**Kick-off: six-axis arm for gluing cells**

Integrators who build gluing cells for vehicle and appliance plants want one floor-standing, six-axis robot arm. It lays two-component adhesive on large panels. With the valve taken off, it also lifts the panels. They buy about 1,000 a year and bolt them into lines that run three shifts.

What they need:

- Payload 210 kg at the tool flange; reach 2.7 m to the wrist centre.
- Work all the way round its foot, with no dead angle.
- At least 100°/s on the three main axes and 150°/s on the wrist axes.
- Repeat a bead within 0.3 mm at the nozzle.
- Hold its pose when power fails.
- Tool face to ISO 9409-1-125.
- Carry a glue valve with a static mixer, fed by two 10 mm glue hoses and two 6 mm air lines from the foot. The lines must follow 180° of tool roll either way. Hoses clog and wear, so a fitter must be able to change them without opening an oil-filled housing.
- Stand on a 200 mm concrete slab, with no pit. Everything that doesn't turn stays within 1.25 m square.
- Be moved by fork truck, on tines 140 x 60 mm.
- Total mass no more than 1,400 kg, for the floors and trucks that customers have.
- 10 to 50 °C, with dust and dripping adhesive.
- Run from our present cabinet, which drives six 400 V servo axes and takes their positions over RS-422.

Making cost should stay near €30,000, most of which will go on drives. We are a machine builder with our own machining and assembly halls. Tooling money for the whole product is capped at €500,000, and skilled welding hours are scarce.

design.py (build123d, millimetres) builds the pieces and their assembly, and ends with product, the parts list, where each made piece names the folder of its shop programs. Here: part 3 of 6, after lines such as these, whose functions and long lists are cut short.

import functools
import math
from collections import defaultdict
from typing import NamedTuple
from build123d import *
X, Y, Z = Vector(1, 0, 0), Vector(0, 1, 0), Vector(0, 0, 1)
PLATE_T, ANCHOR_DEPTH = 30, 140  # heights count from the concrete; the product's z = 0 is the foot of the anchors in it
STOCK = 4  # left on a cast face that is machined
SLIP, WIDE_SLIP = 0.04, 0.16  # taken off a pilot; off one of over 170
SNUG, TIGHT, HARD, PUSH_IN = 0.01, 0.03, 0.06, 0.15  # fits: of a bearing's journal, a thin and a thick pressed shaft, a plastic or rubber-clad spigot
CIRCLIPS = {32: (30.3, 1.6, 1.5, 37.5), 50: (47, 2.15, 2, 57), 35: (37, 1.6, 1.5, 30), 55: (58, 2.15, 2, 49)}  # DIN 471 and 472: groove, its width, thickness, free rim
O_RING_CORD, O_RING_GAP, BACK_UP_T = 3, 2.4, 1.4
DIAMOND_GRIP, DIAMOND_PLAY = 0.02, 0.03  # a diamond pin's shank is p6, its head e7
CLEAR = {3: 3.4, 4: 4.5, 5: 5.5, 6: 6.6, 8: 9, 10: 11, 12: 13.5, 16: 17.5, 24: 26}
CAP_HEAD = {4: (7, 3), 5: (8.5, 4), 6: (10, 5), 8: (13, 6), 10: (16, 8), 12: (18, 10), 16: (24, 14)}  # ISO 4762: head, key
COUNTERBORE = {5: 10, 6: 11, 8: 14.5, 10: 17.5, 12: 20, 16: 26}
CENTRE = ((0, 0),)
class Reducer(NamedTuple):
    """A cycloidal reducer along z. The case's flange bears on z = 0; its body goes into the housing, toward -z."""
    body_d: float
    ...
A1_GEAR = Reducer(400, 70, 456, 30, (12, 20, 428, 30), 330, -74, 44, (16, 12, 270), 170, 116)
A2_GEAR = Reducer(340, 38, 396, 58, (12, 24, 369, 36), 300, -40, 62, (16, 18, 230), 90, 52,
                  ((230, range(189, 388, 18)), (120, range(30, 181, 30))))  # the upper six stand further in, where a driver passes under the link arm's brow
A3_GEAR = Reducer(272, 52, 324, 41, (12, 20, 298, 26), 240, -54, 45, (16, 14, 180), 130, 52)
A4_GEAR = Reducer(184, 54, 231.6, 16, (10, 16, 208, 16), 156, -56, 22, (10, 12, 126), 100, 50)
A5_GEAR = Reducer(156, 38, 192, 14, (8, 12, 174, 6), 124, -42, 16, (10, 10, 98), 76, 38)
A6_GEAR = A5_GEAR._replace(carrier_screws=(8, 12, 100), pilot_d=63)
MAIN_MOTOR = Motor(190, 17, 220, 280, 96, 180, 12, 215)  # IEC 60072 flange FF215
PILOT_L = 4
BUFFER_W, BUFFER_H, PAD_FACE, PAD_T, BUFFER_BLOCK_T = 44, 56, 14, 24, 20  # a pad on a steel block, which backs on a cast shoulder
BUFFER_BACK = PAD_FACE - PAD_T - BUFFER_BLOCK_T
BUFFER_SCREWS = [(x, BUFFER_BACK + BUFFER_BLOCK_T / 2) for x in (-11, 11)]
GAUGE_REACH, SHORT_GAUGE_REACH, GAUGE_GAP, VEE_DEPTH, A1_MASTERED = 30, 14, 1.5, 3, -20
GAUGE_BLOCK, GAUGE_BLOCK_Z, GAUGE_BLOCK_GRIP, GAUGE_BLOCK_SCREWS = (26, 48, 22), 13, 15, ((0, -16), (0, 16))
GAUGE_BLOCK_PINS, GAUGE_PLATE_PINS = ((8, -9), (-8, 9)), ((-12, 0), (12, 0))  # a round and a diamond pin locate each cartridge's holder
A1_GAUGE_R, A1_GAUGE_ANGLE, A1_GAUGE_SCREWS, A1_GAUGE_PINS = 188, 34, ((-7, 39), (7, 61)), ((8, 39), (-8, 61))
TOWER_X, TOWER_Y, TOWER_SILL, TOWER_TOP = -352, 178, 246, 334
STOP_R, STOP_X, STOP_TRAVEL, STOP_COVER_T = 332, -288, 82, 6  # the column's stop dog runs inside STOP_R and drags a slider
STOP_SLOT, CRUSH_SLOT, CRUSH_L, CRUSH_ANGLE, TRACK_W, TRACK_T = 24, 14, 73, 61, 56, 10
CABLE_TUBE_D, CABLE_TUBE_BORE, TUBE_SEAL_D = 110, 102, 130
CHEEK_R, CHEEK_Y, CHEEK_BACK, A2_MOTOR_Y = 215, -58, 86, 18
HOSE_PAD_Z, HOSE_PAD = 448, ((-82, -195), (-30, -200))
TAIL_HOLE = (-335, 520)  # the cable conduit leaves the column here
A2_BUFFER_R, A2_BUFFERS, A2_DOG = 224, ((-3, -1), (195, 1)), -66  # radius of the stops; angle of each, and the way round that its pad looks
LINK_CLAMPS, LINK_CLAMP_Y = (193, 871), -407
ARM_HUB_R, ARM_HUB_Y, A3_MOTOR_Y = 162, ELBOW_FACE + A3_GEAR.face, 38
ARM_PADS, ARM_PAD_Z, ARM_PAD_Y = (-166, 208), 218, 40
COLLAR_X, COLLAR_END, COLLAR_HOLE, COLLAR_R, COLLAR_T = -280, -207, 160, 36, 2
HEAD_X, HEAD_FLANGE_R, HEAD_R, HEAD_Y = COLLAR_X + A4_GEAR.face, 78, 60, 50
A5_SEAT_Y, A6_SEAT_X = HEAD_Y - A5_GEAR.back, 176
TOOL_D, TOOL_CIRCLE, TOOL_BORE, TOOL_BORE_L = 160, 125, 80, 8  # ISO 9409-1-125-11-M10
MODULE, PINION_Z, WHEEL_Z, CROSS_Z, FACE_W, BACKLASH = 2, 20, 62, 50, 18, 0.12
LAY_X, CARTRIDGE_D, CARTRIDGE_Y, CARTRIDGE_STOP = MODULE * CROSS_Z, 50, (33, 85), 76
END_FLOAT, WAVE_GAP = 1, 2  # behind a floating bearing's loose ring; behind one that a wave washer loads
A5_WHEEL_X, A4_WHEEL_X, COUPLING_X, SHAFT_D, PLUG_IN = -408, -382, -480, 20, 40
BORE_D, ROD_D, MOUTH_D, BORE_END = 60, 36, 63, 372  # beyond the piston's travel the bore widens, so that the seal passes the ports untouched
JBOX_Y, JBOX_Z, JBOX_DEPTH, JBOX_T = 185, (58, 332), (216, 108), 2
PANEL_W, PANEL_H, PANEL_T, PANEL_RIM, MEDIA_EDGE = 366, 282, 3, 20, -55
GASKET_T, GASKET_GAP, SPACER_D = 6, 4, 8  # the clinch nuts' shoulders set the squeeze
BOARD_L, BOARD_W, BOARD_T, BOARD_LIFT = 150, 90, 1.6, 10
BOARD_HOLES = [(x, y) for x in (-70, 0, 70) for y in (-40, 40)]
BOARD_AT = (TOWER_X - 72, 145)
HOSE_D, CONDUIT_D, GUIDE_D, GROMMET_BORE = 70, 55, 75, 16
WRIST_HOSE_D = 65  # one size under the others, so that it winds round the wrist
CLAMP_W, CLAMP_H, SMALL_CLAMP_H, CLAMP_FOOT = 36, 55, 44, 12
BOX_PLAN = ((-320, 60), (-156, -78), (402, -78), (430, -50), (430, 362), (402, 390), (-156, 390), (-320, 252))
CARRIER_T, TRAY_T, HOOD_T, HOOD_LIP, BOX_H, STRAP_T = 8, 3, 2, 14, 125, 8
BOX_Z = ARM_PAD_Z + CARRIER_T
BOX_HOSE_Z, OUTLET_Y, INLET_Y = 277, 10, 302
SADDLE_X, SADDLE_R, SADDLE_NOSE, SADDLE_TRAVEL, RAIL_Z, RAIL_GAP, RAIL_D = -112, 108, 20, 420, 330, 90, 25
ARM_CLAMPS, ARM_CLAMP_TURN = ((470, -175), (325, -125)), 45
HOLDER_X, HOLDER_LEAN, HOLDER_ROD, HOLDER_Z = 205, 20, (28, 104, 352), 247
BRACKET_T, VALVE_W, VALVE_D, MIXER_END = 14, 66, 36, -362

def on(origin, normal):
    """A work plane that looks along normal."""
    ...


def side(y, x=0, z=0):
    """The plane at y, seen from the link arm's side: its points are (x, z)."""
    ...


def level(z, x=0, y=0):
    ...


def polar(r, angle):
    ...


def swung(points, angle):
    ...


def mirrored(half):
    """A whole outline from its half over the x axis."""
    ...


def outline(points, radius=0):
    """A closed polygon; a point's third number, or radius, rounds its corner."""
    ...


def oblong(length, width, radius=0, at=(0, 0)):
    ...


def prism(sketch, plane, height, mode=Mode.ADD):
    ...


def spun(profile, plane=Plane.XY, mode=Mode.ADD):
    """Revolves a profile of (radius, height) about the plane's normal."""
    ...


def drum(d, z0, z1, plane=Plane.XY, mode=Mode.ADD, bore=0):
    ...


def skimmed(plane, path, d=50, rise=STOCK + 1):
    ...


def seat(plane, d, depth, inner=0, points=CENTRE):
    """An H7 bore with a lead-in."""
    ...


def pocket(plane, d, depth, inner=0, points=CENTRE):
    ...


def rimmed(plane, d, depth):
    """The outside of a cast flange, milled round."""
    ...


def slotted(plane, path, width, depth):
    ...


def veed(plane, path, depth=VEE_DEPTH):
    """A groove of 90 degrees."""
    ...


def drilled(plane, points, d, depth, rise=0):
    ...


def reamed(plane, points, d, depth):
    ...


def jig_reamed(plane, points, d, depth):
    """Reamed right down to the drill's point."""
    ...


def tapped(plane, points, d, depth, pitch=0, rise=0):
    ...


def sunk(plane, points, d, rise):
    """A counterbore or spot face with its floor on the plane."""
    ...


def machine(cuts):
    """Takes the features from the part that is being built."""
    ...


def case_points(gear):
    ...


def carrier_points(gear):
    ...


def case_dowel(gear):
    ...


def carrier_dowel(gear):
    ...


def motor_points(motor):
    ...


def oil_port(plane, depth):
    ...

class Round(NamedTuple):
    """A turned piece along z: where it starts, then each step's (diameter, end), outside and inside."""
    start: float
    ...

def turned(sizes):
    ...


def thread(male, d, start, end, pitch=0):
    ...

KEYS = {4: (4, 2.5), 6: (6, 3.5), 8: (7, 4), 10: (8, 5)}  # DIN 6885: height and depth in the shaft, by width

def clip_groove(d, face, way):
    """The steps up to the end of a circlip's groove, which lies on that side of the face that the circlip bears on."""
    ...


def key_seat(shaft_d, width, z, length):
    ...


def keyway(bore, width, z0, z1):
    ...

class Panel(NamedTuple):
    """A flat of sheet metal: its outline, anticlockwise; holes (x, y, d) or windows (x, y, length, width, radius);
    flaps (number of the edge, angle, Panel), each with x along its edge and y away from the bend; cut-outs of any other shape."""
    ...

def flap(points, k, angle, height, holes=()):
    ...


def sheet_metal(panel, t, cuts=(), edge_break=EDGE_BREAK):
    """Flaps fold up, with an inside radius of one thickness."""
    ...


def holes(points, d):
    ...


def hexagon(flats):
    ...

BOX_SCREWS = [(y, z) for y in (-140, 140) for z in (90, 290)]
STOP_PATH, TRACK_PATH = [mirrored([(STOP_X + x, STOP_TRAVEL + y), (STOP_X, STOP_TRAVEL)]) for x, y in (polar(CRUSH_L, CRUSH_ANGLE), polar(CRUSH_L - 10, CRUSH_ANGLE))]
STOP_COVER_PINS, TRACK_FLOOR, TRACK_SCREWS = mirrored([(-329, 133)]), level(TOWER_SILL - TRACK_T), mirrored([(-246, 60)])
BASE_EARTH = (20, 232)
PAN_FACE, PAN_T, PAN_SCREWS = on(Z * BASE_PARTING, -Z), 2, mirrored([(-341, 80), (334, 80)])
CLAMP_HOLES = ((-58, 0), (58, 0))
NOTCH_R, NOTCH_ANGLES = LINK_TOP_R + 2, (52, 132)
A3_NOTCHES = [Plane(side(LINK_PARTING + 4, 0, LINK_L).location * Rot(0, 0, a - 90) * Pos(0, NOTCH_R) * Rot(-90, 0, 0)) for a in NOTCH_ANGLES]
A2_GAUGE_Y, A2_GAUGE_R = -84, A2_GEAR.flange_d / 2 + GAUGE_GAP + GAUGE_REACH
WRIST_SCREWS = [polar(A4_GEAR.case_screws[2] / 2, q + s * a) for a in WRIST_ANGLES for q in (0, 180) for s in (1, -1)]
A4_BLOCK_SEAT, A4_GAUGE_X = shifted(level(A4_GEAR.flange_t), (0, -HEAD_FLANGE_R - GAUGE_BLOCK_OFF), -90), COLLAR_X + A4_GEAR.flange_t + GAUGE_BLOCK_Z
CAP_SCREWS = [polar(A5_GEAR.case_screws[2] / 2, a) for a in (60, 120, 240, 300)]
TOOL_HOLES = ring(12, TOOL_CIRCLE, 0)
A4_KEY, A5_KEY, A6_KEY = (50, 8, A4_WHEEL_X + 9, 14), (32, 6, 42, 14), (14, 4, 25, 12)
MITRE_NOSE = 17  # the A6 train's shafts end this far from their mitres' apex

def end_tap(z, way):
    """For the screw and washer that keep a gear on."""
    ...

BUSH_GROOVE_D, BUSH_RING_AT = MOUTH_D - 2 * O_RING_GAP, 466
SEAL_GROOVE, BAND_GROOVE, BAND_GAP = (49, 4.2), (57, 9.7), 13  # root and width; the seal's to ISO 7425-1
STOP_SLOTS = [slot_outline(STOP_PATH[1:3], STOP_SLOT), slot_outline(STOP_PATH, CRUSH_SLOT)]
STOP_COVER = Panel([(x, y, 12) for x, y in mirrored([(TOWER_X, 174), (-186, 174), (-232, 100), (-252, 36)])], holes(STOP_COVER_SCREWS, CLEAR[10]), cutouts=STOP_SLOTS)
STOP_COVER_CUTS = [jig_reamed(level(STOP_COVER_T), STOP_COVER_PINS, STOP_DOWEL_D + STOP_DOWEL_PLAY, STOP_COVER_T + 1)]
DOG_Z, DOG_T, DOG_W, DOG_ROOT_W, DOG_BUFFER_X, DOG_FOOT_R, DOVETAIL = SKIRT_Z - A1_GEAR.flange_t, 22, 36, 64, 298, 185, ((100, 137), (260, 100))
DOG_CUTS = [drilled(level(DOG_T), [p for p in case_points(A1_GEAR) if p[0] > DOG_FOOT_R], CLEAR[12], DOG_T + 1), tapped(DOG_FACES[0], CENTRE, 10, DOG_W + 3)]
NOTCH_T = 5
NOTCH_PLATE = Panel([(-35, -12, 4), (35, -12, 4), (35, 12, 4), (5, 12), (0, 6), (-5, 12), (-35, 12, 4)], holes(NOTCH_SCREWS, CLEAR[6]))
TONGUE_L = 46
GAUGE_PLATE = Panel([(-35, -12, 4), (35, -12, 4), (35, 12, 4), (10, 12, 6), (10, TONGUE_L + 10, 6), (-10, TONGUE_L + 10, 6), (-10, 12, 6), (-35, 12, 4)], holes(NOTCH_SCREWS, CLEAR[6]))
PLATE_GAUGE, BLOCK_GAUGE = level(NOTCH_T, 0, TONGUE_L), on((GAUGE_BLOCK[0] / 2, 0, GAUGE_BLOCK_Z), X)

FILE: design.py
GAUGE_PLATE_CUTS = [tapped(PLATE_GAUGE, CENTRE, 8, NOTCH_T + 3), jig_reamed(level(NOTCH_T), GAUGE_PLATE_PINS, 5, NOTCH_T + 1)]
GAUGE_BRACKET = Panel([(x, y, 6) for x, y in ((-11, -10), (11, -10), (17, 28), (17, 72), (-17, 72), (-17, 28))], holes(A1_GAUGE_SCREWS, CLEAR[6]))
GAUGE_BRACKET_CUTS = [tapped(level(NOTCH_T), CENTRE, 8, NOTCH_T + 3), jig_reamed(level(NOTCH_T), A1_GAUGE_PINS, 5, NOTCH_T + 1)]
GAUGE_BLOCK_CUTS = [drilled(level(GAUGE_BLOCK[2]), GAUGE_BLOCK_SCREWS, CLEAR[6], GAUGE_BLOCK[2] + 1), reamed(on((0, 0, 0), -Z), [(x, -y) for x, y in GAUGE_BLOCK_PINS], 5, 6),
                    sunk(level(GAUGE_BLOCK_GRIP), GAUGE_BLOCK_SCREWS, COUNTERBORE[6], GAUGE_BLOCK[2] - GAUGE_BLOCK_GRIP), tapped(BLOCK_GAUGE, CENTRE, 8, GAUGE_BLOCK[0] - 3.5)]


def make_notch_plate():
    """A sighting mark, by which an axis is brought near its mastering position."""
    return sheet_metal(NOTCH_PLATE, NOTCH_T)


def make_gauge_plate():
    """Its tongue holds the A3 cartridge over the reducer's case."""
    return sheet_metal(GAUGE_PLATE, NOTCH_T, GAUGE_PLATE_CUTS)


def make_gauge_bracket():
    """Holds the A1 cartridge under the reducer's case."""
    return sheet_metal(GAUGE_BRACKET, NOTCH_T, GAUGE_BRACKET_CUTS)


def make_gauge_block():
    """Holds the A4 cartridge."""
    length, width, height = GAUGE_BLOCK
    with BuildPart() as block:
        prism(oblong(length, width, 3), Plane.XY, height)
        machine(GAUGE_BLOCK_CUTS)
    return block.part


CABLE_PAN = Panel([(x, y, 20) for x, y in mirrored([(TOWER_X, 110), (-240, 230), (240, 230), (346, 110)])], [*holes(PAN_SCREWS, CLEAR[6]), (260, 0, 16)])


def make_cable_pan():
    """Under the base; it keeps the slack of the A1 loops off the floor, and has a drain hole."""
    return sheet_metal(CABLE_PAN, PAN_T)


def make_stop_cover():
    return sheet_metal(STOP_COVER, STOP_COVER_T, STOP_COVER_CUTS)


def stop_track_panel():
    r = TRACK_W / 2 - 0.2
    corners = [edge @ 0 for edge in Wire.make_polygon(TRACK_PATH).offset_2d(r, Kind.INTERSECTION).edges()]
    return Panel([(p.X, p.Y, r) for p in sorted(corners, key=lambda p: -p.Y)], holes(TRACK_SCREWS, CLEAR[10]), cutouts=STOP_SLOTS)


def make_stop_track():
    """Lies in a pocket of the base, whose ends take the blow."""
    return sheet_metal(stop_track_panel(), TRACK_T)


def dog_foot(play=0):
    with BuildSketch() as foot:
        Circle(A1_GEAR.flange_d / 2 + 20)
        add(outline(mirrored([(x, y - play) for x, y in DOVETAIL])), mode=Mode.INTERSECT)
        Circle(DOG_FOOT_R + play, mode=Mode.SUBTRACT)
        fillet(foot.vertices().sort_by(Axis.X)[:2], 10 - play)
    return foot.sketch


def dog_outline():
    with BuildSketch() as sketch:
        add(dog_foot(SLIP))
        add(outline(mirrored([(220, DOG_ROOT_W / 2 + 8), (DOG_BUFFER_X - 24, DOG_W / 2), (DOG_BUFFER_X + 20, DOG_W / 2)]), 6))
        fillet([sketch.vertices().sort_by_distance((246, s * DOG_ROOT_W / 2, 0))[0] for s in (1, -1)], 16)
    return sketch.sketch


def make_stop_dog():
    with BuildPart() as dog:
        prism(dog_outline(), Plane.XY, DOG_T)
        machine(DOG_CUTS)
    return dog.part


# ================================================================ connector box
# Back, frame and partition are welded tight into one shell, which a flat panel shuts on a gasket.
# Cables enter the electric bay by glands; the glue lines have a drained bay and a plate of their own.
JBOX = Plane((TOWER_X, 0, 0), -Y, -X)  # its back wall
JBOX_H = JBOX_Z[1] - JBOX_Z[0]
JBOX_SLOPE = math.degrees(math.atan2(JBOX_DEPTH[0] - JBOX_DEPTH[1], JBOX_H))
JBOX_SLANT = math.hypot(JBOX_DEPTH[0] - JBOX_DEPTH[1], JBOX_H)
# the outer faces of frame and panel, looking into the box
FRAME = Plane(JBOX.location * Pos(0, sum(JBOX_Z) / 2, sum(JBOX_DEPTH) / 2) * Rot(180 - JBOX_SLOPE, 0, 0))
PANEL = FRAME.offset(-GASKET_GAP - PANEL_T)
RIM_X, RIM_Y = (PANEL_W - PANEL_RIM) / 2, (PANEL_H - PANEL_RIM) / 2
MEDIA_SCREWS = mirrored([(MEDIA_EDGE + 8, RIM_Y), (RIM_X, RIM_Y)])
PANEL_SCREWS = [(-RIM_X, s * RIM_Y) for s in (-1, 0, 1)]
MOTOR_SOCKET, DATA_SOCKET = (-125, -48), (-82, 8)
EARTH_STUD, MEDIA_AT, PARTITION_X = (-90, 90), (110, 45), 46
MEDIA_PORTS = [(MEDIA_AT[0] + 20 * i, MEDIA_AT[1] - 25 * j) for j in (-1, 1) for i in (-1, 1)]
GLANDS = {"Power": ((-5, 150), 63, 40), "Signal": ((-76, 150), 32, 17), "Line": ((84, 150), 32, 21)}  # place, thread, bore
EARTH_BAR_T, EARTH_WAYS = 10, [(-14 - 8 * k, -6) for k in range(9)]
PARTITION = Plane((TOWER_X, -PARTITION_X, 0), Z, -Y)
BAY_MOUTHS = [((a + b) / 2, 0, b - a - PANEL_RIM, 2 * RIM_Y - PANEL_RIM, 8) for a, b in ((-RIM_X, PARTITION_X + JBOX_T / 2), (PARTITION_X + JBOX_T / 2, RIM_X))]
PANEL_OUTLINE = [(x, y, 5) for x, y in mirrored([(-PANEL_W / 2, PANEL_H / 2), (PANEL_W / 2, PANEL_H / 2)])]
PANEL_GASKET = Panel(PANEL_OUTLINE, [*BAY_MOUTHS, *holes(PANEL_SCREWS + MEDIA_SCREWS, SPACER_D)])
SOCKET_SCREWS = [(i * 16, j * 65) for i in (1, -1) for j in (1, -1)]  # housing size 24 B
CONNECTOR_PANEL = Panel(PANEL_OUTLINE, [*holes(PANEL_SCREWS + MEDIA_SCREWS, CLEAR[5]), (*MEDIA_AT, 80, 90, 10), (*DATA_SOCKET, 20.3), (*EARTH_STUD, CLEAR[6]),
                                        (*MOTOR_SOCKET, 36, 112, 3), *holes([(MOTOR_SOCKET[0] + x, MOTOR_SOCKET[1] + y) for x, y in SOCKET_SCREWS], CLEAR[4])])
MEDIA_PLATE = Panel([(x, y, 5) for x, y in mirrored([(MEDIA_EDGE, RIM_Y + 8), (RIM_X + 8, RIM_Y + 8)])], [*holes(MEDIA_PORTS, 16.3), *holes(MEDIA_SCREWS, CLEAR[5])])


def box_section(start):
    """The room inside the frame, as (height, depth), from that depth on."""
    t, slope = JBOX_T, math.radians(JBOX_SLOPE)
    depth = lambda z: JBOX_DEPTH[0] - t / math.cos(slope) - (z - JBOX_Z[0]) * math.tan(slope)
    low, high = JBOX_Z[0] + t, JBOX_Z[1] - t
    return [(low, start, 0), (high, start, 0), (high, depth(high), t), (low, depth(low), t)]


def connector_box_panel():
    bend, section = 2 * JBOX_T, box_section(2 * JBOX_T)
    half, (low, *_), (high, *_) = JBOX_Y - bend, *section[:2]
    posts = [(BOARD_AT[1] - low + x, TOWER_X - BOARD_AT[0] - bend + y) for x, y in BOARD_HOLES]
    sides = [(1, 90, Panel([(high - z, d - bend, r) for z, d, r in section[::-1]])), (3, 90, Panel([(z - low, d - bend, r) for z, d, r in section], holes(posts, 4.2)))]
    return Panel([(-half, low), (half, low), (half, high), (-half, high)], [*holes([*BOX_SCREWS, BASE_EARTH], CLEAR[8]), *((*at, size + 0.3) for at, size, _ in GLANDS.values())], sides)


def box_frame_panel():
    """Top, face and bottom; they cover half of each wall's edge, for the corner welds."""
    half, angles = JBOX_Y - JBOX_T / 2, (90 + JBOX_SLOPE, 90 - JBOX_SLOPE)
    foot, top = (2 * JBOX_T * math.tan(math.radians(angle / 2)) for angle in angles)
    face = [(-half, top - JBOX_SLANT / 2), (half, top - JBOX_SLANT / 2), (half, JBOX_SLANT / 2 - foot), (-half, JBOX_SLANT / 2 - foot)]
    drain = [(half + MEDIA_AT[0], 40, 16)]
    return Panel(face, [*BAY_MOUTHS, *holes(PANEL_SCREWS + MEDIA_SCREWS, 6.4)],
                 [flap(face, 0, angles[1], JBOX_DEPTH[1] - top - JBOX_T / 2), flap(face, 2, angles[0], JBOX_DEPTH[0] - foot - JBOX_T / 2, drain)])


def partition_panel():
    return Panel(box_section(JBOX_T))


def make_box_partition():
    return sheet_metal(partition_panel(), JBOX_T)


def make_box_frame():
    return sheet_metal(box_frame_panel(), JBOX_T)

def make_panel_gasket():
    """Self-adhesive closed-cell EPDM, drawn unsqueezed."""
    return sheet_metal(PANEL_GASKET, GASKET_T, edge_break=0)


def make_media_plate():
    return sheet_metal(MEDIA_PLATE, PANEL_T)


def make_connector_box():
    return sheet_metal(connector_box_panel(), JBOX_T)


def make_connector_panel():
    return sheet_metal(CONNECTOR_PANEL, PANEL_T)


def resolver_nets(k):
    """On the plug of motor k: excitation, which two motors share, sine, cosine and the winding sensor, each a twisted pair."""
    return [f"{signal}_{leg}" for signal in (f"EXC{(k + 1) // 2}", f"SIN{k}", f"COS{k}") for leg in "PN"] + [f"TEMP{k}", "GND"]


def make_resolver_board():
    with BuildPart() as board:
        prism(oblong(BOARD_L, BOARD_W), Plane.XY, BOARD_T)
        with Locations(*BOARD_HOLES):
            Hole(1.6)
    return board.part


# ================================================================ dress pack and tool
COLUMN_CLAMPS = {"tail": (-500, -150, 0), "side": (-170, -455, 90), "exit": (TAIL_HOLE[0], -215, 0), "inner": (-124, -368, 90)}  # x, y, turn
HOSE_PLATE_T = 8
HOSE_PLATE = Panel([(x, y, 8) for x, y in ((-8, -181), (-100, -181), (-100, -280), (-126, -300), (-246, -300), (-266, -280), (-266, -192),
                                          (-400, -192), (-440, -128), (-576, -128), (-576, -172), (-480, -172), (-300, -350), (-192, -372), (-192, -530), (-148, -530),
                                          (-148, -455), (-100, -440), (-70, -330), (-8, -226))], holes(HOSE_PAD, CLEAR[12]))


def clamp_points(x, y, turn):
    return [(x + u, y + v) for u, v in swung(CLAMP_HOLES, turn)]


HOSE_PLATE_CUTS = [tapped(level(HOSE_PLATE_T), [p for at in COLUMN_CLAMPS.values() for p in clamp_points(*at)], 8, HOSE_PLATE_T + 3)]
BOX_MID = (OUTLET_Y + INLET_Y) / 2
PAD_SCREWS = [(x, s * ARM_PAD_Y) for x in ARM_PADS for s in (1, -1)]
BULKHEAD_T, BULKHEAD_H = 12, BOX_H - TRAY_T - HOOD_T
REAR_WALL_X, FRONT_WALL_X = BOX_PLAN[0][0] + 11, BOX_PLAN[3][0] - BULKHEAD_T / 2
REAR_WALL_SCREWS, FRONT_WALL_SCREWS = [(REAR_WALL_X, BOX_MID + y) for y in (-68, 68)], [(FRONT_WALL_X, BOX_MID + y) for y in (-194, 0, 194)]
STRAP_SCREWS = ((250, -30), (285, 10))
CARRIER = Panel([(x, y, 8) for x, y in ((-342, 46), (-190, -62), (305, -62), (305, 266), (-342, 266))],
                [*holes(PAD_SCREWS, CLEAR[10]), *holes(REAR_WALL_SCREWS, CLEAR[6]), (20, 130, 280, 170, 40)])
CARRIER_CLAMP, TIE_MOUNT = (235, 175, 90), (-134, 150)
CARRIER_CUTS = [tapped(level(CARRIER_T), [*STRAP_SCREWS, *clamp_points(*CARRIER_CLAMP)], 8, CARRIER_T + 3), tapped(level(CARRIER_T), [TIE_MOUNT], 6, CARRIER_T + 3)]
STRAP = Panel([(x, y, 8) for x, y in ((232, -32), (268, -100), (366, -192), (440, -176), (511, -242), (537, -216), (420, -100), (286, 34))], holes(STRAP_SCREWS, CLEAR[8]))
STRAP_CUTS = [tapped(level(STRAP_T), [p for at in ARM_CLAMPS for p in clamp_points(*at, -ARM_CLAMP_TURN)], 8, STRAP_T + 3)]
RAIL_POINTS = [(s * RAIL_GAP / 2, RAIL_Z - BOX_Z - TRAY_T) for s in (1, -1)]
RAIL_L, RAIL_WALL = FRONT_WALL_X - REAR_WALL_X + 3, 1.5
SPRING_SEAT = -70  # a step on the saddle
SPRING_L = FRONT_WALL_X - BULKHEAD_T / 2 - SADDLE_X - SPRING_SEAT
STOP_POST_L = SPRING_L + SPRING_SEAT - SADDLE_NOSE - SADDLE_TRAVEL
SPRING_D, SPRING_WIRE, SPRING_COILS, SPRING_FREE = 34, 2.1, 57, 945  # the pair draws the hose in with 37 to 82 N


def bulkhead_cuts(screws):
    points = [(y - BOX_MID, 0) for _, y in screws]
    return [pocket(level(BULKHEAD_T), RAIL_D + 0.4, 8, points=RAIL_POINTS), *(tapped(on((0, y, BULKHEAD_T / 2), way), points, 6, 16) for y, way in ((0, -Y), (BULKHEAD_H, Y)))]


WALL_PORTS = [((BOX_MID - y, BOX_HOSE_Z - BOX_Z - TRAY_T), d) for y, d in ((OUTLET_Y, 88), (INLET_Y, 78))]
REAR_WALL, FRONT_WALL = (160, bulkhead_cuts(REAR_WALL_SCREWS)), (404, [*(pocket(level(BULKHEAD_T), d, BULKHEAD_T + 0.5, points=[p]) for p, d in WALL_PORTS), *bulkhead_cuts(FRONT_WALL_SCREWS)])


def tray_panel():
    (x0, y0), (x1, y1), (x2, _), (x3, y3), (_, y4), (_, y5), _, (_, y7) = BOX_PLAN
    bend = 2 * TRAY_T
    floor = [(x0 + 3, y0 + 2), (x1 + 2, y1 + bend), (x2 - 2, y1 + bend), (x3, y3 + 5), (x3, y4 - 5), (x2 - 2, y5 - bend), (x1 + 2, y5 - bend), (x0 + 3, y7 - 2)]
    tips = holes([*STRAP_SCREWS, *clamp_points(*CARRIER_CLAMP)], CLEAR[8])
    return Panel(floor, [*holes(PAD_SCREWS, CLEAR[10]), *holes(REAR_WALL_SCREWS + FRONT_WALL_SCREWS, CLEAR[6]), *tips], [flap(floor, k, 90, BOX_H - HOOD_T - bend - 0.5) for k in (1, 5)])


def hood_panel():
    """Drawn upside down, so that its walls fold up."""
    corners, top, walls = [Vector(x, -y) for x, y in BOX_PLAN[::-1]], [], []
    for a, b in zip(corners, corners[1:] + corners[:1]):
        along = (b - a).normalized()
        inward = Z.cross(along) * 2 * HOOD_T
        if (b - a).length < 300:
            walls.append((len(top), BOX_H - 1))
            top += [a + along * 4 + inward, b - along * 4 + inward]
        elif a.X == b.X:  # the lip over the front bulkhead
            walls.append((len(top) + 1, HOOD_LIP))
            top += [a + along * 2 + inward * 1.5, a + along * 8 - inward * 0.75, b - along * 8 - inward * 0.75, b - along * 2 + inward * 1.5]
        else:
            top += [a + along * 2 + inward * 1.5, a + along * 6, b - along * 6, b - along * 2 + inward * 1.5]
    top = [(p.X, p.Y) for p in top]
    return Panel(top, holes([(x, -y) for x, y in REAR_WALL_SCREWS + FRONT_WALL_SCREWS], CLEAR[6]), [flap(top, k, 90, height - 2 * HOOD_T) for k, height in sorted(walls, key=lambda wall: wall[1])])


def make_hose_plate():
    return sheet_metal(HOSE_PLATE, HOSE_PLATE_T, HOSE_PLATE_CUTS)


def make_box_carrier():
    return sheet_metal(CARRIER, CARRIER_T, CARRIER_CUTS)


def make_clamp_strap():
    return sheet_metal(STRAP, STRAP_T, STRAP_CUTS)


def make_box_tray():
    return sheet_metal(tray_panel(), TRAY_T)


def make_box_hood():
    return sheet_metal(hood_panel(), HOOD_T)


def bulkhead_outline(width):
    return oblong(width, BULKHEAD_H, 0, (0, BULKHEAD_H / 2))


def bulkhead(width, cuts):
    with BuildPart() as wall:
        prism(bulkhead_outline(width), Plane.XY, BULKHEAD_T)
        machine(cuts)
    return wall.part


def make_front_bulkhead():
    return bulkhead(*FRONT_WALL)


def make_rear_bulkhead():
    return bulkhead(*REAR_WALL)


SADDLE_Z, SADDLE_H, SADDLE_BACK, SADDLE_STEP = 244, 103, 123, 68
SADDLE_PLAN = ((SADDLE_NOSE, SADDLE_R + 2), (-30, SADDLE_R + 2), (-SADDLE_BACK, 64))  # half outline; its tail carries the guides over the hose
SADDLE_SEAT, SADDLE_HOLES = on((-SADDLE_BACK, 0, RAIL_Z - SADDLE_Z), -X), [(s * RAIL_GAP / 2, 0) for s in (1, -1)]
SADDLE_POST, SADDLE_GUIDE_L = on((SADDLE_NOSE, 0, SADDLE_H / 2), X), SADDLE_BACK + SPRING_SEAT
RAIL_BUFFER_L = SADDLE_X - SADDLE_BACK - REAR_WALL_X - BULKHEAD_T / 2
SADDLE_CUTS = [*(skimmed(level(SADDLE_STEP), [(x, -125), (x, 125)], 22, SADDLE_H - SADDLE_STEP) for x in range(SPRING_SEAT + 11, SADDLE_NOSE, 18)),
               *(rimmed(on((0, 0, 0), -Z), 2 * (SADDLE_R + more), SADDLE_STEP + 1) for more in (16, 0)),
               sunk(SADDLE_SEAT.offset(-SADDLE_GUIDE_L - 1), SADDLE_HOLES, RAIL_D + 0.5, SADDLE_GUIDE_L + 1), pocket(level(SADDLE_H, -62), 44, SADDLE_H - 20), tapped(SADDLE_POST, CENTRE, 12, 27)]


def saddle_outline():
    return outline(mirrored(SADDLE_PLAN))


def make_hose_saddle():
    """The hose's U lies round it."""
    with BuildPart() as saddle:
        prism(saddle_outline(), Plane.XY, SADDLE_H)
        machine(SADDLE_CUTS)
    return saddle.part


def make_saddle_rail():
    with BuildPart() as rail:
        drum(RAIL_D, 0, RAIL_L, bore=RAIL_D - 2 * RAIL_WALL)
    return rail.part


def make_return_spring():
    with BuildPart() as spring:
        drum(SPRING_D, 0, SPRING_L, bore=SPRING_D - 2 * SPRING_WIRE)
    return spring.part


GUIDE_ENDS, GUIDE_WALL = (LINK_CLAMPS[0] - CLAMP_W / 2 - 2, LINK_CLAMPS[1] + CLAMP_W / 2 + 2), 3
GUIDE_PIN = on((-GUIDE_D / 2, 0, -48), -X)  # from each end: a screw pins the ball socket
GUIDE_CUTS = [drilled(on((-GUIDE_D / 2, 0, z + s * GUIDE_PIN.origin.Z), -X), CENTRE, CLEAR[5], 6, 1) for z, s in zip(GUIDE_ENDS, (-1, 1))]
SOCKET_INSERT = [tapped(GUIDE_PIN.offset(-GUIDE_WALL), CENTRE, 5, 7, rise=1)]


def make_guide_tube():
    with BuildPart() as tube:
        drum(GUIDE_D, *GUIDE_ENDS, bore=GUIDE_D - 2 * GUIDE_WALL)
        machine(GUIDE_CUTS)
    return tube.part


HOLDER_T, HOLDER_SLIT = 18, 3
HOLDER_LUG, HOLDER_EAR = on((0, HOLDER_ROD[1], HOLDER_T / 2), Y), on((107, 14, HOLDER_T / 2), Y)
HOLDER_CUTS = [seat(level(HOLDER_T), TOOL_D, HOLDER_T + 0.5), tapped(HOLDER_LUG, CENTRE, 12, 28), drilled(HOLDER_EAR, CENTRE, CLEAR[8], 13),
               tapped(HOLDER_EAR.offset(-13), CENTRE, 8, 18, rise=13), slotted(level(HOLDER_T), [(76, 0), (122, 0)], HOLDER_SLIT + 1, HOLDER_T + 0.5)]
HOLDER_POST = Round(HOLDER_ROD[1] - 20, [(12, HOLDER_ROD[1] - 4), (9.4, HOLDER_ROD[1]), (HOLDER_ROD[0], HOLDER_ROD[2])], [],
                    [skimmed(on((s * 12, 0, HOLDER_ROD[1] + 16), s * X), [(-18, 0), (18, 0)], 14.6, 2.5) for s in (1, -1)],  # flats for a 24 spanner
                    [thread(True, 12, HOLDER_ROD[1] - 20, HOLDER_ROD[1] - 4)])
BRACKET_SCREWS, VALVE_SCREWS = [TOOL_HOLES[k] for k in (1, 5, 7, 11)], [(s * 22, z) for s in (1, -1) for z in (-26, 2)]
BRACKET_CUTS = [drilled(level(BRACKET_T), BRACKET_SCREWS, CLEAR[10], BRACKET_T + 1), sunk(level(BRACKET_T - 8), BRACKET_SCREWS, COUNTERBORE[10], 8),
                reamed(level(BRACKET_T), TOOL_HOLES[:1], 10, BRACKET_T + 1), tapped(level(BRACKET_T), VALVE_SCREWS, 6, BRACKET_T + 2), seat(on((0, 0, 0), -Z), TOOL_BORE, 4)]
CENTRING_RING = Round(0.5 - TOOL_BORE_L, [(TOOL_BORE - SLIP, 0), (TOOL_BORE + HARD, 4)], [(TOOL_BORE - 12, 4)])


def holder_outline():
    with BuildSketch() as sketch:
        Circle(TOOL_D / 2 + 13)
        add([oblong(36, 30, 3, (0, HOLDER_ROD[1] - 15)), oblong(34, 28, 3, (101, 0))])
        fillet([sketch.vertices().sort_by_distance((*p, 0))[0] for p in ((18, 91), (-18, 91), (92, 14), (92, -14))], 7)
    return sketch.sketch


def make_holder_ring():
    with BuildPart() as holder:
        prism(holder_outline(), Plane.XY, HOLDER_T)
        machine(HOLDER_CUTS)
    return holder.part


def make_holder_rod():
    return turned(HOLDER_POST)


def make_centring_ring():
    return turned(CENTRING_RING)


def bracket_outline():
    return outline(mirrored([(-76, 16), (-62, 46), (62, 46), (76, 16)]), 8)


def make_valve_bracket():
    with BuildPart() as bracket:
        prism(bracket_outline(), Plane.XY, BRACKET_T)
        machine(BRACKET_CUTS)
    return bracket.part


# ================================================================ bought parts
def cap_screw(d, length):
    head, key = CAP_HEAD[d]
    with BuildPart() as screw:
        spun([(0, -length), (d / 2, -length), (d / 2, 0), (head / 2, 0), (head / 2, 0.9 * d), (head / 2 - 0.1 * d, d), (0, d)])
        prism(hexagon(key), level(0.45 * d), d, Mode.SUBTRACT)
    return screw.part


def button_screw(length):
    with BuildPart() as screw:
        spun([(0, -length), (3, -length), (3, 0), (5.25, 0), (5.25, 0.5), (4.4, 1.8), (2.6, 3.3), (0, 3.3)])
        prism(hexagon(4), level(1), 3, Mode.SUBTRACT)
    return screw.part


def hex_part(flats, height, shank=0, length=0, bore=0):
    """Bolts, nuts, plugs and posts: a hexagon on z = 0, a shank under it."""
    with BuildPart() as part:
        prism(hexagon(flats), Plane.XY, height)
        if shank:
            drum(shank, -length, 0)
        if bore:
            drum(bore, -length, height, mode=Mode.SUBTRACT)
    return part.part


def stepped(start, *steps, bore=0):
    """A plain round part from its steps (diameter, end)."""
    with BuildPart() as part:
        for d, end in steps:
            drum(d, start, end, bore=bore)
            start = end
    return part.part


def diamond_pin(d, shank, head):
    """Its head bears on two lands along y, and leaves its hole room along x."""
    r, land = (d + DIAMOND_GRIP) / 2, (d - DIAMOND_PLAY) / 2
    with BuildPart() as pin:
        prism(outline(mirrored([(-0.7 * r, 0), (0, 1.4 * r), (0.7 * r, 0)])), level(shank), head)
        spun([(0, 0), (land, 0), (land, head - 1), (land - 0.5, head), (0, head)], level(shank), Mode.INTERSECT)
        spun([(0, 0), (r - 0.5, 0), (r, 1), (r, shank), (0, shank)])
    return pin.part


def o_ring(bore, cord):
    with BuildPart() as seal:
        Torus((bore + cord) / 2, cord / 2)
    return seal.part


def lip_seal(bore, outside, width, preload=0.2):
    r, lip = outside / 2, bore / 2 - preload
    with BuildPart() as seal:
        spun([(lip + 1, 0), (r, 0), (r, width), (r - 1.5, width), (r - 1.5, 2), (lip + 2, 2), (lip + 2, width - 1), (lip, width - 1), (lip, width - 2)])
    return seal.part


def make_tube_wiper():
    r, rim = CABLE_TUBE_D / 2, TUBE_SEAL_D / 2
    with BuildPart() as wiper:
        spun([(r + 4, 0), (rim, 0), (rim, 9), (r - 0.3, 12), (r - 0.3, 11), (r + 4, 6)])
    return wiper.part


def make_sealing_ring():
    with BuildPart() as seal:
        spun([(11, 0), (13, 0), (13, 4), (12, 4), (12, 1.5), (10.8, 3.6), (SHAFT_D / 2 - 0.2, 3)])
    return seal.part


BEARINGS = {"6202": (15, 35, 11), "6302": (15, 42, 13), "61904": (20, 37, 9), "61906": (30, 47, 9), "61907": (35, 55, 10), "61910": (50, 72, 12),
            "61826": (130, 165, 18), "61828": (140, 175, 18), "GE40": (40, 62, 22)}


def bearing_ring(name, inner):
    bore, outside, width = BEARINGS[name]
    split, more = bore / 2 + 0.18 * (outside - bore) + (0 if inner else 0.02), 3 if inner and name == "GE40" else 0
    rim = (bore if inner else outside) / 2
    with BuildPart() as part:
        spun([(rim, -more), (split, -more), (split, 0.3 * width), (split + 1.5, width / 2), (split, 0.7 * width), (split, width + more), (rim, width + more)])
    return part.part


def parallel_key(width, length):
    with BuildPart() as key:
        with BuildSketch():
            SlotOverall(length, width, rotation=90)
        extrude(amount=KEYS[width][0])
    return key.part


def make_anchor():
    cones = [p for k in range(4) for p in ((8, 17 * k - ANCHOR_DEPTH), (8, 17 * k + 3 - ANCHOR_DEPTH), (5.5, 17 * (k + 1) - ANCHOR_DEPTH))]
    with BuildPart() as anchor:
        spun([(0, -ANCHOR_DEPTH), *cones, (8, -72), (8, 58), (5, 62), (5, 70), (0, 70)])
        prism(outline([(-8, 0), (9, 0), (9, 17)]), side(10, 0, -ANCHOR_DEPTH - 2), 20, Mode.SUBTRACT)  # the chisel tip mixes the resin
    return anchor.part


def gauge_cartridge(reach):
    """Its sprung pin is drawn at rest."""
    with BuildPart() as gauge:
        add(hex_part(14, 9, 8, reach // 2))
        spun([(0, -reach), (2, 3 - reach), (2, 0), (0, 0)])
    return gauge.part


def gland(size, bore):
    with BuildPart() as body:
        add(hex_part(size + 4, 5, size, 10, bore))
        spun([(bore / 2, 5), (size / 2, 5), (size / 2, 18, 5), (bore / 2, 18)])
    return body.part


def make_guide_band():
    with BuildPart() as band:
        drum(BORE_D - HARD, -4.75, 4.75, bore=BAND_GROOVE[0])
        prism(oblong(10, 3, 0, (BORE_D / 2, 0)), level(-5), 10, Mode.SUBTRACT)
    return band.part


def make_back_up_ring():
    """Cut on the slant, so that it opens over the bush."""
    with BuildPart() as back_up:
        drum(MOUTH_D, 0, BACK_UP_T, bore=BUSH_GROOVE_D)
        prism(oblong(10, 10), on((MOUTH_D / 2, 0, BACK_UP_T / 2), (0, *polar(1, 60))), 0.2, Mode.SUBTRACT)
    return back_up.part


def make_tube_bush():
    """Keeps the cables off the steel tube's rim."""
    r = (CABLE_TUBE_BORE + PUSH_IN) / 2
    with BuildPart() as bush:
        spun([(r - 2, -14), (r, -14), (r, 0), (r + 3, 0), (r + 3, 6), (r - 3, 6, 5.5)])
    return bush.part


def circlip(size):
    groove, _, thickness, rim = CIRCLIPS[size]
    with BuildPart() as clip:
        drum(max(groove, rim), 0, thickness, bore=min(groove, rim))
        prism(oblong(20, 0.3 * size if groove > size else 4, 0, (size / 2, 0)), Plane.XY, thickness, Mode.SUBTRACT)
    return clip.part


def make_wave_washer():
    """Three waves, drawn 0.3 higher than their gap."""
    t = 0.4
    rise = WAVE_GAP + 0.3 - t
    wave = lambda r, start: Edge.make_spline([(*polar(r, a), (WAVE_GAP - t + rise * math.cos(math.radians(3 * a))) / 2) for a in range(start, start + 61, 10)],
                                             [polar(1, a + 90) for a in (start, start + 60)])
    with BuildPart() as washer:
        add([Solid.extrude(Face.make_surface_from_curves(wave(15.5, a), wave(18.25, a)), Z * t) for a in range(0, 360, 60)])
    return washer.part


def screw_plug(d, length, head, height, key):
    with BuildPart() as plug:
        add(stepped(-length, (d, 0), (head, height)))
        prism(hexagon(key), level(-2), height + 2, Mode.SUBTRACT)
    return plug.part


class Drive(NamedTuple):
    """A reducer as one axis uses it."""
    gear: Reducer
    ratio: int
    rated: int
    grams: tuple  # case, carrier, input
    through: int = 0  # the carrier's screws go through it, toward its face (1) or its back (-1)
    case_taps: tuple = ()


def case_vee(gear, angle, z):
    """The mastering notch in a case's rim."""
    return veed(Plane(Rot(0, 0, angle) * on((gear.flange_d / 2, 0, z), X).location), [(0, -7), (0, 7)])


A1_DRAIN, A2_DRAIN = [on((0, STOCK - gear.flange_d / 2, z), -Y) for gear, z in ((A1_GEAR, 15), (A2_GEAR, 18))]
DRIVES = {
    "A1": Drive(A1_GEAR, 35, 6800, (42000, 66000, 900), 0, [*oil_port(A1_DRAIN, 70), veed(level(A1_GEAR.flange_t), [polar(A1_GAUGE_R + r, A1_MASTERED - A1_GAUGE_ANGLE) for r in (-7, 7)])]),
    "A2": Drive(A2_GEAR, 240, 7000, (30000, 56000, 900), 0, [*oil_port(A2_DRAIN, 50), case_vee(A2_GEAR, A2_DOG, CHEEK_Y - A2_GAUGE_Y)]),
    "A3": Drive(A3_GEAR, 220, 4900, (17000, 35000, 2900), 0, [case_vee(A3_GEAR, NOTCH_ANGLES[0], ARM_HUB_Y - A3_NOTCHES[0].origin.Y - TONGUE_L)]),
    "A4": Drive(A4_GEAR, 41, 1200, (5600, 10000, 900), 1, [*(tapped(on((0, s * A4_GEAR.flange_d / 2, 8), s * Y), CENTRE, 5, 10) for s in (1, -1)),
                                                           tapped(A4_BLOCK_SEAT, GAUGE_BLOCK_SCREWS, 6, 11), reamed(A4_BLOCK_SEAT, GAUGE_BLOCK_PINS, 5, 6)]),
    "A5": Drive(A5_GEAR, 41, 1100, (3700, 4600, 550), -1, [tapped(level(A5_GEAR.flange_t), CAP_SCREWS, 5, 8)]),
    "A6": Drive(A6_GEAR, 102, 900, (3700, 4800, 500)),
}
CARRIER_GRIP = 12  # what a through screw's head is sunk
O_RING_Z, ECCENTRIC, CENTRE_PINION_D = -8, (-26, -6), 190
CENTRE_FOOT = 34  # the centre gear stands on a bearing this deep in the carrier; its upper one floats on the gear spigot


def case_holes(gear):
    return WRIST_SCREWS if gear is A4_GEAR else case_points(gear)


def carrier_taps(drive):
    gear = drive.gear
    return [] if drive.through else [tapped(level(gear.face), carrier_points(gear), gear.carrier_screws[0], 1.75 * gear.carrier_screws[0])]


def tap_threads(cuts):
    return [thread(False, c.d, c.plane.from_local_coords(p), c.plane.from_local_coords((*p, -c.depth)), c.pitch) for c in cuts if c.kind == "tap" for p in c.points]


def pilot(d):
    return d - (WIDE_SLIP if d > 170 else SLIP)


def main_bearings(gear, play):
    """The line along which case and carrier meet: two angular-contact races, back to back."""
    r, a, b = gear.carrier_d / 2 + play, -gear.body_l + 6, gear.flange_t - 6
    return [(r, a), (r - 4, a + 4), (r - 4, b - 4), (r, b)]


def reducer_case(drive):
    gear = drive.gear
    r, inner, (size, *_, grip) = pilot(gear.body_d) / 2, gear.carrier_d / 2 + 0.03, gear.case_screws
    groove = [(r, O_RING_Z - 2), (r - O_RING_GAP, O_RING_Z - 2), (r - O_RING_GAP, O_RING_Z + 2), (r, O_RING_Z + 2)]
    cuts = [drilled(level(gear.flange_t), case_holes(gear), CLEAR[size], gear.flange_t), pocket(level(5), 8, 5, points=case_dowel(gear)), *drive.case_taps]
    with BuildPart() as case:
        spun([(inner, -gear.body_l), (r - 1, -gear.body_l), (r, 1 - gear.body_l), *groove, (r, 0), (gear.flange_d / 2, 0), (gear.flange_d / 2, gear.flange_t),
              (inner, gear.flange_t), *main_bearings(gear, 0.03)[::-1]])
        if gear is A1_GEAR:
            prism(dog_foot(), level(gear.flange_t - DOG_T), DOG_T, Mode.SUBTRACT)
        machine(cuts + [sunk(level(grip), case_holes(gear), COUNTERBORE[size], gear.flange_t - grip)] * (grip < gear.flange_t))
    return case.part


def reducer_carrier(drive):
    gear, size = drive.gear, drive.gear.carrier_screws[0]
    r, length = gear.carrier_d / 2, gear.face - gear.back
    output, other = (level(gear.face), on(Z * gear.back, -Z))[::drive.through or 1]
    cuts = [pocket(output, 8, 5, points=carrier_dowel(gear)), *carrier_taps(drive)]
    if drive.through:
        cuts += [drilled(other, carrier_points(gear), CLEAR[size], length), pocket(other, COUNTERBORE[size] - 1, CARRIER_GRIP, points=carrier_points(gear))]
    with BuildPart() as carrier:
        spun([(gear.bore / 2, gear.back), (r, gear.back), *main_bearings(gear, 0), (r, gear.face), (gear.bore / 2, gear.face)])
        drum(gear.pilot_d - SLIP, 0, PILOT_L, output, bore=gear.bore)
        drum(gear.bore + 10, *ECCENTRIC, mode=Mode.SUBTRACT)
        if gear is A1_GEAR:
            outside = BEARINGS["61826"][1]
            for d, depth in ((CENTRE_PINION_D + 1, 15), (outside, CENTRE_FOOT), (outside - 10, CENTRE_FOOT + 2)):
                drum(d, gear.back, gear.back + depth, mode=Mode.SUBTRACT)
        if drive.through < 0:
            drum(60, -3, PILOT_L, output, Mode.SUBTRACT)
        machine(cuts)
    return carrier.part


def make_a1_centre_gear():
    journal, _, width = BEARINGS["61826"]
    return turned(Round(-CENTRE_FOOT, [(journal + TIGHT, width - CENTRE_FOOT), (journal + 10, -14), (CENTRE_PINION_D, 1), (284, 20)],
                        [(A1_GEAR.bore, -9), (A1_GEAR.bore + 40, 0), (169, 2), (175 - TIGHT, 20)]))


MOTOR_SHAFT, MOTOR_KEY = (32, 58), 10  # DIN 748 shaft end, DIN 332 M12 centre hole
MOTOR_O_RING = MAIN_MOTOR.pilot_d - 2 * O_RING_CORD
INPUT_GAP, INPUT_WEB, INPUT_HOLE = 6, 14, 13  # the hole is ISO 273 fine, so that a seal washer's lip lies on the web
SEAL_WASHER_BORE, SEAL_WASHER_D, SEAL_WASHER_T = 12.7, 18, 1.5


def input_gear(length):
    """Keyed on a main motor's shaft and drawn against its end by one screw; z as on the motor."""
    d, reach = MOTOR_SHAFT
    with BuildPart() as gear:
        add(stepped(-length, (44, 26 - length), (50, -reach - 6), (46, -INPUT_GAP), bore=INPUT_HOLE))
        drum(d, -reach, 0, mode=Mode.SUBTRACT)
        drum(COUNTERBORE[12], -length, -reach - INPUT_WEB, mode=Mode.SUBTRACT)
        keyway(d, MOTOR_KEY, -reach, 0)
    return gear.part


def input_journal(gear, at, short=0):
    """The steps of an input shaft that runs in its carrier's bearings."""
    return [(gear.bore - 0.06, at + ECCENTRIC[0] + 0.03), (gear.bore + 9, at + ECCENTRIC[1] - 0.03), (gear.bore - 0.06, at + gear.face - short)]


def make_a4_input():
    return turned(Round(A4_WHEEL_X - 6.5, [*clip_groove(50 + TIGHT, A4_WHEEL_X, -1), (50 + TIGHT, A4_WHEEL_X + FACE_W), (56, COLLAR_X + A4_GEAR.back - 1), *input_journal(A4_GEAR, COLLAR_X)],
                        [(38, HEAD_X)], [key_seat(*A4_KEY)]))


def make_a5_input():
    return turned(Round(33, [(32 + HARD, 52), *input_journal(A5_GEAR, A5_SEAT_Y), (19.94, A5_SEAT_Y + A5_GEAR.flange_t + 9)], [], [key_seat(*A5_KEY)]))


def make_a5_reducer_cover():
    """It carries the input shaft's outer bearing."""
    with BuildPart() as cover:
        add(turned(Round(0, [(pilot(A5_GEAR.flange_d + 2), 6), (160, 14)], [], [drilled(level(6), CAP_SCREWS, CLEAR[5], 7)])))
        add(stepped(0, (140, 3), (20, 10)), mode=Mode.SUBTRACT)
    return cover.part


def make_a6_input():
    return turned(Round(MITRE_NOSE, [(14 + TIGHT, 32), *input_journal(A6_GEAR, A6_SEAT_X - LAY_X, 4)], [], [key_seat(*A6_KEY), end_tap(MITRE_NOSE, -Z)]))


def motor_rooms(motor):
    """Diameter and end of: front bearing, rotor, rear bearing, brake, passage, resolver."""
    return list(zip((40, motor.square / 2, 30, 0.62 * motor.square, 31, 54), (round(f * motor.length) for f in (0.2, 0.56, 0.61, 0.75, 0.81, 0.93))))


def motor_sockets(motor, way):
    """The mouths of the power and the resolver socket; way 0 looks sideways, 1 backward, -1 forward."""
    if way:
        return [on((motor.square / 2 + 14, s * 17, motor.body_l - 22 + way * 24), way * Z) for s in (1, -1)]
    return [on((motor.cap / 2 + 20, s * 22, motor.length - 30), X) for s in (1, -1)]


def motor_stator(motor, way=0):
    half, notch = motor.square / 2, motor_points(motor)[0][0] - CAP_HEAD[motor.screw][0] / 2 - 4
    with BuildPart() as stator:
        prism(oblong(motor.square, motor.square, 0.16 * motor.square), Plane.XY, motor.flange_t)
        drum(pilot(motor.pilot_d), -PILOT_L, 0)
        seams = [motor.flange_t, *(round(f * motor.body_l) for f in (0.14, 0.55, 0.82)), motor.body_l]  # end shield, stator, brake housing, rear shield
        for z0, z1, less in zip(seams, seams[1:], (0.5, 3, 1.5, 0.5)):
            corner = [(half - less, notch), (notch + 4, notch), (notch, notch + 4), (notch, half - less)]
            prism(outline([p for a in range(0, 360, 90) for p in swung(corner, a)]), level(z0), z1 - z0)
        prism(oblong(motor.cap, motor.cap, 10), level(motor.body_l), motor.length - motor.body_l)
        for point in mirrored([(s * (notch - 8), half - 12) for s in (-1, 1)]):  # the tie screws' heads
            drum(9, 0, 5, level(motor.body_l, *point))
            prism(hexagon(4), level(motor.body_l + 2, *point), 3, Mode.SUBTRACT)
        if motor is MAIN_MOTOR:  # the cap over the shaft's tail, where the release tool goes on
            drum(24, motor.length, motor.length + 8)
        for mouth in motor_sockets(motor, way):
            drum(26, -36 if way else -21, 0, mouth)
            if way:
                prism(oblong(16, 24, 0, (half + 6, mouth.origin.Y)), level(motor.body_l - 32), 20)
        add(stepped(-PILOT_L, *motor_rooms(motor)), mode=Mode.SUBTRACT)
        machine([drilled(level(motor.flange_t), motor_points(motor), CLEAR[motor.screw], motor.flange_t)])
    return stator.part


def motor_rotor(motor):
    (journal, a), (stack, b), (tail, _), *_, (_, end) = motor_rooms(motor)
    d, reach = MOTOR_SHAFT
    with BuildPart() as rotor:
        add(stepped(0, (journal - 0.06, a + 0.05), (stack - 2, b - 0.05), (tail - 0.06, end - 2)))
        if motor is MAIN_MOTOR:
            drum(d, -reach, 0)
            add(parallel_key(MOTOR_KEY, 45).moved(on((d / 2 - KEYS[MOTOR_KEY][1], 0, -30), X).location))
            drum(12, -reach, 28 - reach, mode=Mode.SUBTRACT)
        else:  # a keyed hollow shaft
            machine([seat(on((0, 0, 0), -Z), SHAFT_D + TIGHT, PLUG_IN + 0.1)])
            keyway(SHAFT_D, 6, 0, PLUG_IN + 0.1)
    return rotor.part


def motor_ring(motor, k):
    """The brake (3) or the resolver (5), in its room."""
    rooms = motor_rooms(motor)
    return stepped(rooms[k - 1][1], rooms[k], bore=31)

def mitre_gear(module, teeth, face, hub, hub_end, bore, key, tips, dish):
    """The cone's apex is at the origin. The curved Zerol teeth are drawn straight"""
    r, half = module * teeth / 2, math.sqrt(0.5)
    near = 1 - face * half / r
    cone = lambda h, f=1: ((r + h * module * half) * f, (r - h * module * half) * f)
    flank = [(-1.4, 0.93), (-0.5, 0.87), (0, 0.735), (0.5, 0.55), (1, 0.31)]  # height and half thickness, in modules
    ends = [Wire.make_polygon([(cone(h, f)[0], w * module * f, cone(h, f)[1]) for h, w in mirrored(flank)]) for f in (near + 0.002, 0.998)]
    tooth = Solid.make_loft(ends, ruled=True)
    with BuildPart() as gear:
        spun([(bore / 2, cone(-dish, near)[1]), cone(-dish, near), cone(-1.25, near), cone(-1.25), cone(-2.5), (hub / 2, cone(-2.5)[1]), (hub / 2, hub_end), (bore / 2, hub_end)])
        add([tooth.rotate(Axis.Z, 360 * k / teeth) for k in range(teeth)])
        drum(tips, 0, hub_end, mode=Mode.INTERSECT)
        keyway(bore, key, 0, hub_end)
    return gear.part


def make_stop_buffer():
    with BuildPart() as pad:
        prism(outline([(-BUFFER_W / 2, PAD_FACE - PAD_T), (BUFFER_W / 2, PAD_FACE - PAD_T), (BUFFER_W / 2, PAD_FACE, 5), (-BUFFER_W / 2, PAD_FACE, 5)]), level(1), BUFFER_H - 1)
    return pad.part


def make_buffer_block():
    with BuildPart() as block:
        prism(oblong(BUFFER_W, BUFFER_BLOCK_T, 0, (0, BUFFER_BACK + BUFFER_BLOCK_T / 2)), Plane.XY, BUFFER_H)
        machine([drilled(level(BUFFER_H), BUFFER_SCREWS, CLEAR[8], BUFFER_H), sunk(level(BUFFER_H - 9), BUFFER_SCREWS, COUNTERBORE[8], 9)])
    return block.part


def make_accumulator():
    """Two drawn shells and a band between them, with two weld seams."""
    r, wall = 60, 7.5  # the wall bears 260 MPa at 350 bar
    seams = [p for z in (73, 101) for p in ((r, z - 3), (r + 1, z - 2), (r + 1, z + 2), (r, z + 3))]
    with BuildPart() as vessel:
        spun([(4, -12), (10, -12), (10, 0), (20, 0), (20, 12), (r, 34, 50), *seams, (r, 140, 50), (16, 164), (16, 170), (0, 170),
              (0, 158), (14, 158), (r - wall, 138, 43), (r - wall, 36, 43), (18, 17), (4, 17)])
    return vessel.part


def make_bursting_disc():
    """The disc shuts the bore; behind it the oil leaves downward through the key's socket. The low head clears the hose plate."""
    with BuildPart() as plug:
        add(screw_plug(16, 10, 21, 3, 8))
        for z0, z1 in ((-10, -4.4), (-4, 0)):
            drum(6, z0, z1, mode=Mode.SUBTRACT)
    return plug.part


def hose_clamp(d, height):
    """A hinged polyamide holder: foot on z = 0, hose along y."""
    axis = side(0, 0, height)
    with BuildPart() as clamp:
        prism(oblong(140, CLAMP_W, 6), Plane.XY, CLAMP_FOOT)
        prism(oblong(d, CLAMP_W), Plane.XY, height)
        drum(d + 22, -CLAMP_W / 2, CLAMP_W / 2, axis)
        drum(d, -CLAMP_W, CLAMP_W, axis, Mode.SUBTRACT)
        machine([drilled(level(CLAMP_FOOT), CLAMP_HOLES, CLEAR[8], CLAMP_FOOT)])
    return clamp.part


POST_L, POST_CORNERS, CLEAT_BORES = 160, 21.9, {"Cable cleat": 39, "Line cleat": 21}


def cleat_eye(bore):
    return on(Y * -(bore / 2 + 15), X)


def cleat(bore):
    """Clamps on a hexagon post along z, and grips a bundle that runs along x."""
    with BuildPart() as clamp:
        prism(oblong(30, 30, 6), level(-8), 16)
        drum(bore + 10, -9, 9, cleat_eye(bore), bore=bore)
        drum(POST_CORNERS, -8, 8, mode=Mode.SUBTRACT)
    return clamp.part


def make_tie_mount():
    with BuildPart() as mount:
        prism(oblong(16, 36, 3, (0, 10)), Plane.XY, 5)
        prism(oblong(16, 18, 3, (0, 19)), Plane.XY, 11)
        prism(oblong(9, 20, 0, (0, 19)), level(5), 3, Mode.SUBTRACT)
        drum(CLEAR[6], 0, 5, mode=Mode.SUBTRACT)
    return mount.part


def hose_port(spigot, rim, bore, height, depth):
    """A flared ring whose barb snaps behind the front bulkhead."""
    r, catch = (spigot - PUSH_IN) / 2, -BULKHEAD_T - 0.2
    with BuildPart() as port:
        spun([(bore / 2 + 2, -depth), (r, -depth), (r, catch - 4), (r + 0.7, catch), (r, catch), (r, 0), (rim / 2, 0), (rim / 2, height, 3), (rim / 2 - 8, height), (bore / 2, 2), (bore / 2, 4 - depth)])
    return port.part


def make_inlet_gland():
    """A reducing gland: the large conduit ends in its mouth, and its long neck grips the wrist's."""
    with BuildPart() as port:
        add(hose_port(78, 88, WRIST_HOSE_D, 8, 44))
        drum(HOSE_D, -8, 8, mode=Mode.SUBTRACT)
    return port.part
